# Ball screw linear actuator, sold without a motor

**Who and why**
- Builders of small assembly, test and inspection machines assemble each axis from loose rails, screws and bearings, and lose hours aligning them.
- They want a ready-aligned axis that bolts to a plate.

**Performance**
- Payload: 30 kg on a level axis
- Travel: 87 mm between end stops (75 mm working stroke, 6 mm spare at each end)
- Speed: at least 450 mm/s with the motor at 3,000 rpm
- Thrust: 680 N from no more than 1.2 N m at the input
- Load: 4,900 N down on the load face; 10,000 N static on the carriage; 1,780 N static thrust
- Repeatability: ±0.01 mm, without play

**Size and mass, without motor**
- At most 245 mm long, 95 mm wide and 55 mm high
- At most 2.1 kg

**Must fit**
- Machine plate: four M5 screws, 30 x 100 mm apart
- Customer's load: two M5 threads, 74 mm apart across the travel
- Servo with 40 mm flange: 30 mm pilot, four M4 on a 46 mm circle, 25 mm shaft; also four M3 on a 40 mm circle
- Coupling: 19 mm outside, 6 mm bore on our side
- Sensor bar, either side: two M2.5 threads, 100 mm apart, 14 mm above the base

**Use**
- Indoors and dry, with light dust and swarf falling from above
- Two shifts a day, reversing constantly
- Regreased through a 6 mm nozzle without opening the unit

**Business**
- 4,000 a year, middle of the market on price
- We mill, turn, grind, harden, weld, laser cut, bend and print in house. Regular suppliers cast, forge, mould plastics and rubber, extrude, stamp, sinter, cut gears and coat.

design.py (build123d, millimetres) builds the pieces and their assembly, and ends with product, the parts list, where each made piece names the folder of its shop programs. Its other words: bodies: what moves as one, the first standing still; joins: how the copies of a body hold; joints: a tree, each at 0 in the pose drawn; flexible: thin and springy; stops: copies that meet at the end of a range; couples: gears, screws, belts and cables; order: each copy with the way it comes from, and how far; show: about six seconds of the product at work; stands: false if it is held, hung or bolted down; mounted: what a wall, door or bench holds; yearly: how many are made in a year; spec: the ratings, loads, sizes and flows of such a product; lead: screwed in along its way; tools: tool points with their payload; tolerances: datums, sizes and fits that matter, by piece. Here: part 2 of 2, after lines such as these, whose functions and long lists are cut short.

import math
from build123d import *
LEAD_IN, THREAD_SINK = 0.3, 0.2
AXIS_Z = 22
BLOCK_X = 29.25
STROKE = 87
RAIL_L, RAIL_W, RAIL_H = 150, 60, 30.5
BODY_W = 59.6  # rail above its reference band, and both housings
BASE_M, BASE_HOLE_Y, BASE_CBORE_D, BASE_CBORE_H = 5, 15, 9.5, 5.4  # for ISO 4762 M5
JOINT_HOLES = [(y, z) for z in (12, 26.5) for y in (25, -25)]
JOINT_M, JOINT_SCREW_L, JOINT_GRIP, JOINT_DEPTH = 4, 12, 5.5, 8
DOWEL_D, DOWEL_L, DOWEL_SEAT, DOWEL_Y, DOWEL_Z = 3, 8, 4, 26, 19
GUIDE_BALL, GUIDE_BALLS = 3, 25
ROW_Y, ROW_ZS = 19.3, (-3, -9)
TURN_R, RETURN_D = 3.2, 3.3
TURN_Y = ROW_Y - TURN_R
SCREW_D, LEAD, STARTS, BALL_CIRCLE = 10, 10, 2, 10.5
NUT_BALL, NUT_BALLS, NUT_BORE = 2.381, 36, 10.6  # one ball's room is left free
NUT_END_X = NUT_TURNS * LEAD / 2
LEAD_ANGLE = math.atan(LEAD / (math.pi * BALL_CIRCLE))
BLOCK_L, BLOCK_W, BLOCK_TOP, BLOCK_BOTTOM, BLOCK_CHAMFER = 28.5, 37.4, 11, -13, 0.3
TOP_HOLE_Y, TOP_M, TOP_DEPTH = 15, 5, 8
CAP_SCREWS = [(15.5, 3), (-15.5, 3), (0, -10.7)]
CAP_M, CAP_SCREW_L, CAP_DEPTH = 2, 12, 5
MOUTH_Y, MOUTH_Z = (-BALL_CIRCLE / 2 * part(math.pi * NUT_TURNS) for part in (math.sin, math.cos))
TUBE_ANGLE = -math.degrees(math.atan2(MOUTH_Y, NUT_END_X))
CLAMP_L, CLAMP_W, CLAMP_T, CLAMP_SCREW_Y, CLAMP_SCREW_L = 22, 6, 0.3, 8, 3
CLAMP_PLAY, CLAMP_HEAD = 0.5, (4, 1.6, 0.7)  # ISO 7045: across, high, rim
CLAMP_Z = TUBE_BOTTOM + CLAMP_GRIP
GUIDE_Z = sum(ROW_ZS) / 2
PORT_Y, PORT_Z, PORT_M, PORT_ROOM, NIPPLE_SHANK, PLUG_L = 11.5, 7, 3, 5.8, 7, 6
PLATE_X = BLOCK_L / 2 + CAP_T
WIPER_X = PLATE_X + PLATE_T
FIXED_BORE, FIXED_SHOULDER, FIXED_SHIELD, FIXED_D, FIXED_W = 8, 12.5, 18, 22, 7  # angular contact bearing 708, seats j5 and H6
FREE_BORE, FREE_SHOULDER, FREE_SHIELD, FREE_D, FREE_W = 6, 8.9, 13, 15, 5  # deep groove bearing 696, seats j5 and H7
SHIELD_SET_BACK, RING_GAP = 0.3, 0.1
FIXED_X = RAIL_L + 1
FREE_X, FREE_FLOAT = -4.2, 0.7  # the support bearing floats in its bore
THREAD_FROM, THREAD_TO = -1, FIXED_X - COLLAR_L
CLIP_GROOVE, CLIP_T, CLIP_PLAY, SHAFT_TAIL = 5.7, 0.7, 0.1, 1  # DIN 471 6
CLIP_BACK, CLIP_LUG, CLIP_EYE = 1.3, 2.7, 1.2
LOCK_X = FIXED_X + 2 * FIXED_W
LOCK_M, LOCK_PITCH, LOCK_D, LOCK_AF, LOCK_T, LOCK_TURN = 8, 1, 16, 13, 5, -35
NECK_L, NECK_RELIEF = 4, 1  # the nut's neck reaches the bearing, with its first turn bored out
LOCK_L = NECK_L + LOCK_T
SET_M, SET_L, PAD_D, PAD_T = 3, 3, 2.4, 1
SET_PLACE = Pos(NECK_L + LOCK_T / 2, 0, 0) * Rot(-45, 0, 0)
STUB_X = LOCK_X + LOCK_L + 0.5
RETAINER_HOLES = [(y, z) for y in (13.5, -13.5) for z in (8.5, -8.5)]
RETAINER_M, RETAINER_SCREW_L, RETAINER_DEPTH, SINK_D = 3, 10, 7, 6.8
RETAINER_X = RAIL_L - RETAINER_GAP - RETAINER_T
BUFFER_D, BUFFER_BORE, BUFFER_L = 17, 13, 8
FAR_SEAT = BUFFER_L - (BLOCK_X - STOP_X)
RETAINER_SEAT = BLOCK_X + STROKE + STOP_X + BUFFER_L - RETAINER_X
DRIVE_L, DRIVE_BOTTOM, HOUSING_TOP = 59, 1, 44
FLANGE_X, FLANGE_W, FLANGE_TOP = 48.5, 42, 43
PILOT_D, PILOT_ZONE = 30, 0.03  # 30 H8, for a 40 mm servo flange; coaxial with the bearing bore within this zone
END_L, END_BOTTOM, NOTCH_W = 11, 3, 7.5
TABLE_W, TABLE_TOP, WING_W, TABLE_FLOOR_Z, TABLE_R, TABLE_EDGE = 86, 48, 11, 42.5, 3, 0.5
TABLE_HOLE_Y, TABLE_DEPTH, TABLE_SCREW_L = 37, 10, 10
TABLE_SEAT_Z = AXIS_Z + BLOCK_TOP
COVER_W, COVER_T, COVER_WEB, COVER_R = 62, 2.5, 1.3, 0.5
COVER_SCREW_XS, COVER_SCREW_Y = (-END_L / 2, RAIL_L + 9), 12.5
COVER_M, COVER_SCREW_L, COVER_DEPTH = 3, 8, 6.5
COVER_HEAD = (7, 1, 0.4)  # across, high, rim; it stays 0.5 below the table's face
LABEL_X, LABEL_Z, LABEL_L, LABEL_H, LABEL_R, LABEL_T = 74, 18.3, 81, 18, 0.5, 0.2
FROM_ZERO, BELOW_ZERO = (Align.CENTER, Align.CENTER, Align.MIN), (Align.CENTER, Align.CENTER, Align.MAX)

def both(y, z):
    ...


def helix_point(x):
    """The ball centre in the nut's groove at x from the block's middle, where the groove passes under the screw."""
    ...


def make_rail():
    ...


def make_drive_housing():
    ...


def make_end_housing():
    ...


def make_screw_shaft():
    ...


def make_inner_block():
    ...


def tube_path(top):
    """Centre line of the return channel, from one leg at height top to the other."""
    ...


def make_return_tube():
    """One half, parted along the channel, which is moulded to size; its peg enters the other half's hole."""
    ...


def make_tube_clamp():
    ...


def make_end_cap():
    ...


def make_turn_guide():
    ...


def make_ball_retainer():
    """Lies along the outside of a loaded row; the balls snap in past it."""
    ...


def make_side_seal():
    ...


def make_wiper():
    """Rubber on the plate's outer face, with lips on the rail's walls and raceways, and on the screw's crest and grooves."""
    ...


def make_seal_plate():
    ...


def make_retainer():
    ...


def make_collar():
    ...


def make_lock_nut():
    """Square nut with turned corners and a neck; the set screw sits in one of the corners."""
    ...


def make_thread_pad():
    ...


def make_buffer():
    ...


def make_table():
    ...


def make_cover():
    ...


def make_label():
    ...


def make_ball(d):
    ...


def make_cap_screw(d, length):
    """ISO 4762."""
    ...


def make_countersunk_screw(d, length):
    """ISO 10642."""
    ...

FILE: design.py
def make_cross_screw(d, length, head, height, rim):
    """Pan or wafer head with a cross recess."""
    with BuildPart() as screw:
        with BuildSketch(Plane.XZ):
            with BuildLine():
                Polyline((0, height), (0, -length), (d / 2, -length), (d / 2, 0), (head / 2, 0), (head / 2, rim))
                TangentArc((0, height), (head / 2, rim), tangent=(1, 0))
            make_face()
        revolve(axis=Axis.Z)
        for plane in (Plane.XZ, Plane.YZ):
            with BuildSketch(plane):
                Polygon((-d / 2, height), (-d / 8, height / 5), (d / 8, height / 5), (d / 2, height), align=None)
            extrude(amount=d / 8, both=True, mode=Mode.SUBTRACT)
    return screw.part


def make_set_screw(d, length):
    """ISO 4026."""
    with BuildPart() as screw:
        with Locations((0, 0, -length)):
            Cylinder(d / 2, length, align=FROM_ZERO)
        chamfer(screw.edges().sort_by(Axis.Z)[0], LEAD_IN)
        with BuildSketch():
            RegularPolygon(d / 4, 6, major_radius=False)
        extrude(amount=-0.4 * d, mode=Mode.SUBTRACT)
    return screw.part


def make_dowel():
    with BuildPart() as dowel:
        Cylinder(DOWEL_D / 2, DOWEL_L, align=FROM_ZERO)
        chamfer(dowel.edges().filter_by(GeomType.CIRCLE), LEAD_IN)
    return dowel.part


def make_inner_ring(bore, shoulder, width):
    with BuildPart() as ring:
        Cylinder(shoulder / 2, width, align=FROM_ZERO)
        Hole(bore / 2)
    return ring.part


def make_outer_ring(shoulder, shield, outside, width):
    """A bearing's outer ring; balls, cage and any shields are one band, set back between the diameters shoulder and shield."""
    with BuildPart() as ring:
        Cylinder(outside / 2, width, align=FROM_ZERO)
        with Locations((0, 0, 0), (0, 0, width)):
            Cylinder(shield / 2, 2 * SHIELD_SET_BACK, mode=Mode.SUBTRACT)
        Hole((shoulder + RING_GAP) / 2)
    return ring.part


def make_clip():
    """DIN 471, as it sits in its groove."""
    eyes = both(CLIP_LUG / 2 + CLIP_PLAY, (CLIP_GROOVE + CLIP_LUG) / 2 - CLIP_PLAY)
    with BuildPart() as clip:
        with BuildSketch():
            with Locations((0, -CLIP_BACK / 4)):
                Circle(CLIP_GROOVE / 2 + 0.75 * CLIP_BACK)
            with Locations(eyes):
                Circle(CLIP_LUG / 2)
                Circle(CLIP_EYE / 2, mode=Mode.SUBTRACT)
            Circle(CLIP_GROOVE / 2, mode=Mode.SUBTRACT)
            Rectangle(CLIP_T, 2 * CLIP_GROOVE, align=(Align.CENTER, Align.MIN), mode=Mode.SUBTRACT)
        extrude(amount=CLIP_T)
    return clip.part


def make_grease_nipple():
    with BuildPart() as nipple:
        with BuildSketch():
            RegularPolygon(2, 6, major_radius=False)
        extrude(amount=2)
        with Locations((0, 0, -NIPPLE_SHANK)):
            Cylinder(PORT_M / 2, NIPPLE_SHANK, align=FROM_ZERO)
        Cylinder(1.2, 3, align=FROM_ZERO)
        with Locations((0, 0, 3.6)):
            Sphere(1.7)
        Hole(0.5)
    return nipple.part


# Where the balls lie, from the middle of the block


GUIDE_TURN = math.pi * GUIDE_BALL / 2 / math.asin(GUIDE_BALL / 2 / TURN_R)  # in the turns the balls are spaced by their chords
GUIDE_PITCH = 2 * (BLOCK_L + GUIDE_TURN) / GUIDE_BALLS


def circuit_point(s):
    """(x, y) in a guide circuit on the +y side, at s either way from the middle of its loaded row."""
    past = abs(s) - BLOCK_L / 2
    angle = math.pi * min(max(past / GUIDE_TURN, 0), 1)
    x = min(abs(s), BLOCK_L / 2) + TURN_R * math.sin(angle) - max(past - GUIDE_TURN, 0)
    return Vector(math.copysign(x, s), TURN_Y + TURN_R * math.cos(angle))


RETURN_PATH = tube_path(MOUTH_Z).rotate(Axis.Z, TUBE_ANGLE)
LOADED_HALF = NUT_END_X / math.sin(LEAD_ANGLE)
NUT_BALL_PITCH = (2 * LOADED_HALF + RETURN_PATH.length) / NUT_BALLS


def nut_ball(k):
    """Zone and centre of the k-th ball, counted both ways from the middle of the loaded helix."""
    s, way = abs(k) * NUT_BALL_PITCH, 1 if k >= 0 else -1
    zone, p = ("loaded", helix_point(s * math.sin(LEAD_ANGLE))) if s <= LOADED_HALF else ("tube", RETURN_PATH @ ((s - LOADED_HALF) / RETURN_PATH.length))
    return zone, Vector(way * p.X, way * p.Y, p.Z)


guide_places = [(k - GUIDE_BALLS // 2) * GUIDE_PITCH for k in range(GUIDE_BALLS)]
guide_balls = [Vector(p.X, side * p.Y, z) for side in (1, -1) for z in ROW_ZS for p in map(circuit_point, guide_places)]
nut_balls = [nut_ball(k - NUT_BALLS // 2) for k in range(NUT_BALLS)]

if __name__ == "__main__":
    on_axis = Pos(0, 0, AXIS_Z)
    carriage = Pos(BLOCK_X, 0, AXIS_Z)
    ends = [carriage, carriage * Rot(0, 0, 180)]
    forward, backward, down = Rot(0, 90, 0), Rot(0, -90, 0), Rot(180, 0, 0)
    lock = Pos(LOCK_X, 0, AXIS_Z) * Rot(LOCK_TURN, 0, 0)
    guide_ball, screw_ball, dowel = make_ball(GUIDE_BALL), make_ball(NUT_BALL), make_dowel()
    end_cap, turn_guide, wiper, seal_plate = make_end_cap(), make_turn_guide(), make_wiper(), make_seal_plate()
    buffer, return_tube, side_seal, ball_retainer = make_buffer(), make_return_tube(), make_side_seal(), make_ball_retainer()
    fixed_inner, fixed_outer = make_inner_ring(FIXED_BORE, FIXED_SHOULDER, FIXED_W), make_outer_ring(FIXED_SHOULDER, FIXED_SHIELD, FIXED_D, FIXED_W)
    housing_screw, cap_screw, table_screw = make_cap_screw(JOINT_M, JOINT_SCREW_L), make_cap_screw(CAP_M, CAP_SCREW_L), make_cap_screw(TOP_M, TABLE_SCREW_L)
    retainer_screw = make_countersunk_screw(RETAINER_M, RETAINER_SCREW_L)
    clamp_screw, cover_screw = make_cross_screw(CAP_M, CLAMP_SCREW_L, *CLAMP_HEAD), make_cross_screw(COVER_M, COVER_SCREW_L, *COVER_HEAD)
    assembly = Compound(children=[
        Pos(0, 0, 0) * make_rail(),  # Rail-1
        Pos(RAIL_L, 0, 0) * make_drive_housing(),  # Drive housing-1
        Pos(0, 0, 0) * make_end_housing(),  # End housing-1
        *[Pos(x, y, DOWEL_Z) * forward * dowel for x in (RAIL_L + DOWEL_SEAT - DOWEL_L, -DOWEL_SEAT) for y in (DOWEL_Y, -DOWEL_Y)],  # Dowel
        *[Pos(RAIL_L + JOINT_GRIP, y, z) * forward * housing_screw for y, z in JOINT_HOLES],  # Housing screw
        *[Pos(-JOINT_GRIP, y, z) * backward * housing_screw for y, z in JOINT_HOLES],  # Housing screw
        on_axis * Pos(RETAINER_X, 0, 0) * make_retainer(),  # Bearing retainer-1
        *[on_axis * Pos(RETAINER_X + (SINK_D - 2.24 * RETAINER_M) / 2, y, z) * backward * retainer_screw for y, z in RETAINER_HOLES],  # Retainer screw
        on_axis * Pos(RETAINER_X + RETAINER_SEAT - BUFFER_L, 0, 0) * buffer,  # Buffer-1
        on_axis * Pos(BUFFER_L - FAR_SEAT, 0, 0) * Rot(0, 0, 180) * buffer,  # Buffer-2
        *[on_axis * Pos(FIXED_X + k * FIXED_W, 0, 0) * forward * fixed_outer for k in range(2)],  # Fixed bearing outer ring
        *[on_axis * Pos(FIXED_X + k * FIXED_W, 0, 0) * forward * fixed_inner for k in range(2)],  # Fixed bearing inner ring
        on_axis * Pos(FREE_X, 0, 0) * backward * make_outer_ring(FREE_SHOULDER, FREE_SHIELD, FREE_D, FREE_W),  # Support bearing outer ring-1
        on_axis * Pos(FREE_X, 0, 0) * backward * make_inner_ring(FREE_BORE, FREE_SHOULDER, FREE_W),  # Support bearing inner ring-1
        on_axis * Pos(FREE_X - FREE_W, 0, 0) * backward * make_clip(),  # Clip-1
        on_axis * make_screw_shaft(),  # Screw shaft-1
        on_axis * Pos(THREAD_TO, 0, 0) * make_collar(),  # Collar-1
        lock * make_lock_nut(),  # Lock nut-1
        lock * SET_PLACE * Pos(0, 0, LOCK_M / 2) * make_thread_pad(),  # Thread pad-1
        lock * SET_PLACE * Pos(0, 0, LOCK_M / 2 + PAD_T + SET_L) * make_set_screw(SET_M, SET_L),  # Set screw-1
        carriage * make_inner_block(),  # Inner block-1
        *[carriage * Pos(p) * screw_ball for _, p in nut_balls],  # Nut ball
        *[end * Rot(0, 0, TUBE_ANGLE) * return_tube for end in ends],  # Return tube
        carriage * Pos(0, 0, CLAMP_Z - CLAMP_T) * make_tube_clamp(),  # Tube clamp-1
        *[carriage * Pos(0, y, CLAMP_Z - CLAMP_T) * down * clamp_screw for y in (CLAMP_SCREW_Y, -CLAMP_SCREW_Y)],  # Clamp screw
        *[carriage * Pos(p) * guide_ball for p in guide_balls],  # Guide ball
        *[end * Pos(BLOCK_L / 2, 0, 0) * end_cap for end in ends],  # End cap
        *[end * Pos(BLOCK_L / 2, y, GUIDE_Z) * turn_guide for end in ends for y in (TURN_Y, -TURN_Y)],  # Turn guide
        *[end * Pos(0, 0, z) * Rot(0, turn, 0) * ball_retainer for end in ends for z, turn in zip(ROW_ZS, (180, 0))],  # Ball retainer
        *[end * side_seal for end in ends],  # Side seal
        *[end * Pos(WIPER_X, 0, 0) * wiper for end in ends],  # Wiper
        *[end * Pos(PLATE_X, 0, 0) * seal_plate for end in ends],  # Seal plate
        *[end * Pos(WIPER_X, y, z) * forward * cap_screw for end in ends for y, z in CAP_SCREWS],  # Cap screw
        ends[1] * Pos(WIPER_X, PORT_Y, PORT_Z) * forward * make_grease_nipple(),  # Grease nipple-1
        ends[0] * Pos(WIPER_X, PORT_Y, PORT_Z) * forward * make_cap_screw(PORT_M, PLUG_L),  # Grease plug-1
        Pos(BLOCK_X, 0, TABLE_SEAT_Z) * make_table(),  # Table-1
        *[Pos(BLOCK_X, y, TABLE_FLOOR_Z - BASE_CBORE_H) * table_screw for y in (TOP_HOLE_Y, -TOP_HOLE_Y)],  # Table screw
        Pos(0, 0, HOUSING_TOP) * make_cover(),  # Cover-1
        *[Pos(x, y, HOUSING_TOP + COVER_T) * cover_screw for x in COVER_SCREW_XS for y in (COVER_SCREW_Y, -COVER_SCREW_Y)],  # Cover screw
        Pos(LABEL_X, -BODY_W / 2, LABEL_Z) * Rot(90, 0, 0) * make_label(),  # Label-1
    ])


def copies(name, count, first=1):
    return [f"{name}-{k}" for k in range(first, first + count)]


def put(names, way, travel):
    return {"put": [names] if isinstance(names, str) else names, "from": way, "travel": travel}


def load_guide_balls(side):
    """One side's two circuits, the deepest balls first: each is snapped in past its wire, at the middle of the loaded row, and pushed round."""
    circuits, chords = (0, 1) if side > 0 else (2, 3), 8
    corners = [BLOCK_L / 2 + GUIDE_TURN * k / chords for k in range(chords, -1, -1)]
    steps = []
    for k, s in sorted(enumerate(guide_places), key=lambda ball: -abs(ball[1])):
        points = [circuit_point(math.copysign(at, s)) for at in (abs(s), *[corner for corner in corners if corner < abs(s)], 0)]
        moves = [b - a for a, b in zip(points, points[1:]) if a != b] + [Vector(0, 2 * GUIDE_BALL)]
        steps.append({"put": [f"Guide ball-{circuit * GUIDE_BALLS + k + 1}" for circuit in circuits], "path": [[move.X, side * move.Y, 0] for move in moves]})
    return steps


def cap_steps(k, way):
    return [{"group": f"cap {k}", "steps": [{"put": [f"End cap-{k}"]}, put(copies("Turn guide", 2, 2 * k - 1), [-way, 0, 0], 12)]}, put(f"@cap {k}", [way, 0, 0], 10)]


def seal_steps(k, way):
    outward, count = [way, 0, 0], len(CAP_SCREWS)
    return [{"group": f"seal {k}", "steps": [{"put": [f"Seal plate-{k}"]}, put(f"Wiper-{k}", outward, 5)]},
            put(f"@seal {k}", outward, 10),
            put(copies("Cap screw", count, count * (k - 1) + 1), outward, 20)]


DRIVE_END, FAR_END, ABOVE, BELOW = [1, 0, 0], [-1, 0, 0], [0, 0, 1], [0, 0, -1]
SET_WAY = list(Plane(Rot(LOCK_TURN, 0, 0) * SET_PLACE).z_dir)
TUBE_SIDE = list(Vector(0, -1, 0).rotate(Axis.Z, TUBE_ANGLE))
zones = {zone: [f"Nut ball-{k}" for k, (z, _) in enumerate(nut_balls, 1) if z == zone] for zone in ("loaded", "tube")}
FIXED_BEARING = "angular contact ball bearing 708, 8x22x7, P5, matched face to face"
BLACK_CASTING = {"material": "aluminium A380", "finish": "#34343a paint"}

product = {
    "name": "Ball screw linear actuator, size 33",
    "yearly": 4000,
    "pieces": {
        "Rail": {"folder": "rail", "material": "steel C45", "finish": "blackened steel"},
        "Drive housing": {"folder": "drive_housing", **BLACK_CASTING},
        "End housing": {"folder": "end_housing", **BLACK_CASTING},
        "Bearing retainer": {"folder": "retainer", "material": "steel C45", "finish": "blackened steel"},
        "Buffer": {"folder": "buffer", "material": "TPU", "finish": "black rubber"},
        "Screw shaft": {"folder": "screw_shaft", "material": "hardened shaft steel", "finish": "steel",
                        "threads": [{"male": True, "d": LOCK_M, "pitch": LOCK_PITCH, "from": [STUB_X, 0, 0], "to": [LOCK_X, 0, 0]}]},
        "Collar": {"folder": "collar", "material": "steel C45", "finish": "blackened steel"},
        "Lock nut": {"folder": "lock_nut", "material": "steel C45", "finish": "zinc steel",
                     "threads": [{"male": False, "d": LOCK_M, "pitch": LOCK_PITCH, "from": [NECK_RELIEF, 0, 0], "to": [LOCK_L, 0, 0]}]},
        "Thread pad": {"folder": "thread_pad", "material": "brass C360", "finish": "brass"},
        "Inner block": {"folder": "inner_block", "material": "case-hardening steel 16MnCr5", "finish": "steel"},
        "Return tube": {"folder": "return_tube", "material": "acetal (POM)", "finish": "black plastic"},
        "Tube clamp": {"folder": "tube_clamp", "material": "stainless spring steel 301", "finish": "stainless steel", "flexible": True},
        "End cap": {"folder": "end_cap", "material": "acetal (POM)", "finish": "black plastic"},
        "Turn guide": {"folder": "turn_guide", "material": "acetal (POM)", "finish": "black plastic"},
        "Ball retainer": {"folder": "ball_retainer", "material": "stainless spring steel 301", "finish": "stainless steel", "flexible": True},
        "Side seal": {"folder": "side_seal", "material": "rubber NBR", "finish": "black rubber"},
        "Wiper": {"folder": "wiper", "material": "rubber NBR", "finish": "black rubber"},
        "Seal plate": {"folder": "seal_plate", "material": "steel DC01", "finish": "blackened steel"},
        "Table": {"folder": "table", "material": "aluminium 6061-T6", "finish": "#26384a anodised aluminium"},
        "Cover": {"folder": "cover", "material": "aluminium 6063-T6", "finish": "#24557a anodised aluminium"},
        "Label": {"folder": "label", "material": "PET", "finish": "#c9c9cf plastic"},
        "Guide ball": {"bought": f"BALL {GUIDE_BALL}"},
        "Nut ball": {"bought": f"BALL {NUT_BALL}"},
        "Fixed bearing outer ring": {"bought": FIXED_BEARING, "material": "bearing steel 100Cr6", "finish": "steel", "grams": 9},
        "Fixed bearing inner ring": {"bought": FIXED_BEARING, "material": "bearing steel 100Cr6", "finish": "steel", "grams": 3},
        "Support bearing outer ring": {"bought": "BEARING 696"},
        "Support bearing inner ring": {"bought": "BEARING 696"},
        "Clip": {"bought": f"circlip DIN 471 {FREE_BORE}x{CLIP_T}", "material": "spring steel", "finish": "blackened steel", "grams": 0.1, "flexible": True},
        "Dowel": {"bought": f"ISO2338 {DOWEL_D}x{DOWEL_L}"},
        "Housing screw": {"bought": f"ISO4762 M{JOINT_M}x{JOINT_SCREW_L}"},
        "Retainer screw": {"bought": f"ISO10642 M{RETAINER_M}x{RETAINER_SCREW_L}", "finish": "blackened steel"},
        "Set screw": {"bought": f"ISO4026 M{SET_M}x{SET_L}", "finish": "blackened steel"},
        "Clamp screw": {"bought": f"ISO7045 M{CAP_M}x{CLAMP_SCREW_L}"},
        "Cap screw": {"bought": f"ISO4762 M{CAP_M}x{CAP_SCREW_L}", "finish": "blackened steel"},
        "Table screw": {"bought": f"ISO4762 M{TOP_M}x{TABLE_SCREW_L}", "finish": "blackened steel"},
        "Grease plug": {"bought": f"ISO4762 M{PORT_M}x{PLUG_L}", "finish": "blackened steel"},
        "Grease nipple": {"bought": f"miniature grease nipple M{PORT_M}, shank {NIPPLE_SHANK} long", "material": "brass C360", "finish": "nickel", "grams": 0.6,
                          "threads": [{"male": True, "d": PORT_M, "pitch": 0.5, "from": [0, 0, 0], "to": [0, 0, -NIPPLE_SHANK]}]},
        "Cover screw": {"bought": f"wafer head screw M{COVER_M}x{COVER_SCREW_L}, head 7x1", "material": "steel", "finish": "blackened steel", "grams": 0.7,
                        "threads": [{"male": True, "d": COVER_M, "pitch": 0.5, "from": [0, 0, 0], "to": [0, 0, -COVER_SCREW_L]}]},
    },
    "bodies": {
        "frame": ["Rail-1"],
        "screw": ["Screw shaft-1", "Lock nut-1", "Thread pad-1", "Set screw-1", "Clip-1", "Support bearing inner ring-1", "Collar-1", *copies("Fixed bearing inner ring", 2)],
        "carriage": ["Inner block-1", "Tube clamp-1", "Table-1", "Grease nipple-1", "Grease plug-1", *copies("Clamp screw", 2), *copies("Table screw", 2),
                     *copies("End cap", 2), *copies("Turn guide", 4), *copies("Wiper", 2), *copies("Seal plate", 2), *copies("Cap screw", 2 * len(CAP_SCREWS)),
                     *copies("Return tube", 2), *copies("Ball retainer", 4), *copies("Side seal", 2), *copies("Nut ball", NUT_BALLS), *copies("Guide ball", len(guide_balls))],
    },
    "joins": [*[[dowel, "Drive housing-1", "press"] for dowel in copies("Dowel", 2)], *[[dowel, "End housing-1", "press"] for dowel in copies("Dowel", 2, 3)],
              ["Buffer-1", "Bearing retainer-1", "snap"], ["Buffer-2", "End housing-1", "snap"],
              ["Wiper-1", "Seal plate-1", "overmould"], ["Wiper-2", "Seal plate-2", "overmould"],
              ["Clip-1", "Screw shaft-1", "snap"], ["Label-1", "Rail-1", "glue"]],
    "joints": [{"name": "input", "type": "hinge", "on": "frame", "moves": "screw", "at": [FIXED_X + FIXED_W, 0, AXIS_Z], "axis": FAR_END, "range": [0, 360 * STROKE / LEAD]},
               {"name": "slide", "type": "slide", "on": "frame", "moves": "carriage", "at": [BLOCK_X, 0, AXIS_Z], "axis": DRIVE_END, "range": [0, STROKE]}],
    "couples": [{"follows": "slide", "drive": "input", "ratio": LEAD / 360, "between": [f"Nut ball-{NUT_BALLS // 2 + 1}", "Screw shaft-1"]}],
    "stops": [{"joint": "slide", "at": 0, "between": ["Wiper-2", "Buffer-2"]}, {"joint": "slide", "at": STROKE, "between": ["Wiper-1", "Buffer-1"]}],
    "tools": [{"on": "Table-1", "at": [BLOCK_X, 0, TABLE_TOP], "payload_kg": 30}],
    # The motor's pilot is gauged from the rail face, the bearing bore and a dowel hole
    "tolerances": {"Drive housing": {"datums": [[0, DOWEL_Y, DOWEL_Z + DOWEL_D], [FIXED_W, 0, AXIS_Z], [DOWEL_SEAT / 2, DOWEL_Y, DOWEL_Z]],
                                     "features": [{"at": [(FLANGE_X + DRIVE_L) / 2, 0, AXIS_Z + PILOT_D / 2], "size": "H8", "position": PILOT_ZONE}]}},
    "stands": False,
    "mounted": ["Rail-1"],
    # The nut's balls are laid in grease round an 8 mm loading sleeve, which the screw pushes out as it is wound in. A spanner on the screw's flats
    # holds it while the lock nut is tightened. Each wiper is moulded onto its plate, not put on. Cap screws, nipple and plug stay a quarter turn slack
    "order": [
        {"put": ["Rail-1"]},
        {"group": "carriage", "steps": [
            {"put": ["Inner block-1"]},
            *[{**put(ball, FAR_END, 25), "lead": LEAD, "at": [BLOCK_X, 0, AXIS_Z]} for ball in zones["loaded"][::-1]],
            {"group": "return", "steps": [{"put": ["Return tube-1"]}, *[put(ball, TUBE_SIDE, 10) for ball in zones["tube"]], put("Return tube-2", TUBE_SIDE, 10)]},
            put("@return", BELOW, 20),
            put("Tube clamp-1", BELOW, 10),
            put(copies("Clamp screw", 2), BELOW, 10),
            *cap_steps(1, 1),
            *cap_steps(2, -1),
            put([*copies("Ball retainer", 2), "Side seal-1"], [0, 1, 0], 10),
            put([*copies("Ball retainer", 2, 3), "Side seal-2"], [0, -1, 0], 10),
            *seal_steps(1, 1),
            *seal_steps(2, -1),
            put("Grease nipple-1", FAR_END, 15),
            put("Grease plug-1", DRIVE_END, 15),
            *load_guide_balls(1),
            *load_guide_balls(-1)]},
        put("@carriage", FAR_END, 60),
        {**put("Screw shaft-1", DRIVE_END, 70), "lead": LEAD, "at": [BLOCK_X, 0, AXIS_Z]},
        put("Collar-1", DRIVE_END, 45),
        {"group": "drive end", "steps": [
            {"put": ["Drive housing-1"]},
            put(copies("Dowel", 2), FAR_END, 10),
            put(["Fixed bearing outer ring-2", "Fixed bearing inner ring-2"], FAR_END, 25),
            put(["Fixed bearing outer ring-1", "Fixed bearing inner ring-1"], FAR_END, 25),
            put("Bearing retainer-1", FAR_END, 10),
            put(copies("Retainer screw", 4), FAR_END, 15),
            put("Buffer-1", FAR_END, 10)]},
        put("@drive end", DRIVE_END, 50),
        put(copies("Housing screw", 4), DRIVE_END, 70),
        put("Lock nut-1", DRIVE_END, 50),
        {"put": ["Thread pad-1"], "from": SET_WAY, "travel": 30},
        {"put": ["Set screw-1"], "from": SET_WAY, "travel": 30},
        {"group": "far end", "steps": [{"put": ["End housing-1"]}, put(copies("Dowel", 2, 3), DRIVE_END, 10), put("Buffer-2", DRIVE_END, 10)]},
        put("@far end", FAR_END, 25),
        put(["Support bearing outer ring-1", "Support bearing inner ring-1"], FAR_END, 15),
        put("Clip-1", FAR_END, 10),
        put(copies("Housing screw", 4, 5), FAR_END, 20),
        put("Table-1", ABOVE, 20),
        put(copies("Table screw", 2), ABOVE, 25),
        put("Cover-1", ABOVE, 10),
        put(copies("Cover screw", 4), ABOVE, 15),
        put("Label-1", [0, -1, 0], 20),
    ],
    "show": [{"move": {"input": 360 * STROKE / LEAD}, "seconds": 2.5}, {"move": {"input": 180 * STROKE / LEAD}, "seconds": 1.5}, {"move": {"input": 0}, "seconds": 2}],
    # Sold without motor, sensors or cables, so it has no drives. Guide: 4.9 kN dynamic, 10 kN static; screw: 1.78 kN static
    # The mass is an estimate for the 150 mm rail
    # "rated" is the most that the stub may take from the user's motor, 1.2 N m for 680 N
    "spec": {"size": [END_L + RAIL_L + DRIVE_L, TABLE_W, None], "grams": 1850,
             "mates": [["Drive housing-1", "PCD 46"], ["Drive housing-1", "PCD 40"]],
             "work": [{"drive": "input", "by": "motor", "out": "slide", "travel": STROKE, "newtons": 680, "rated": 1200}],
             "loads": [{"on": "Table-1", "newtons": 4900, "way": BELOW}, {"on": "Inner block-1", "newtons": 10000, "way": BELOW},
                       {"on": "Inner block-1", "newtons": 1780, "way": DRIVE_END}, {"joint": "input", "newton_metres": 1.2}]},
}
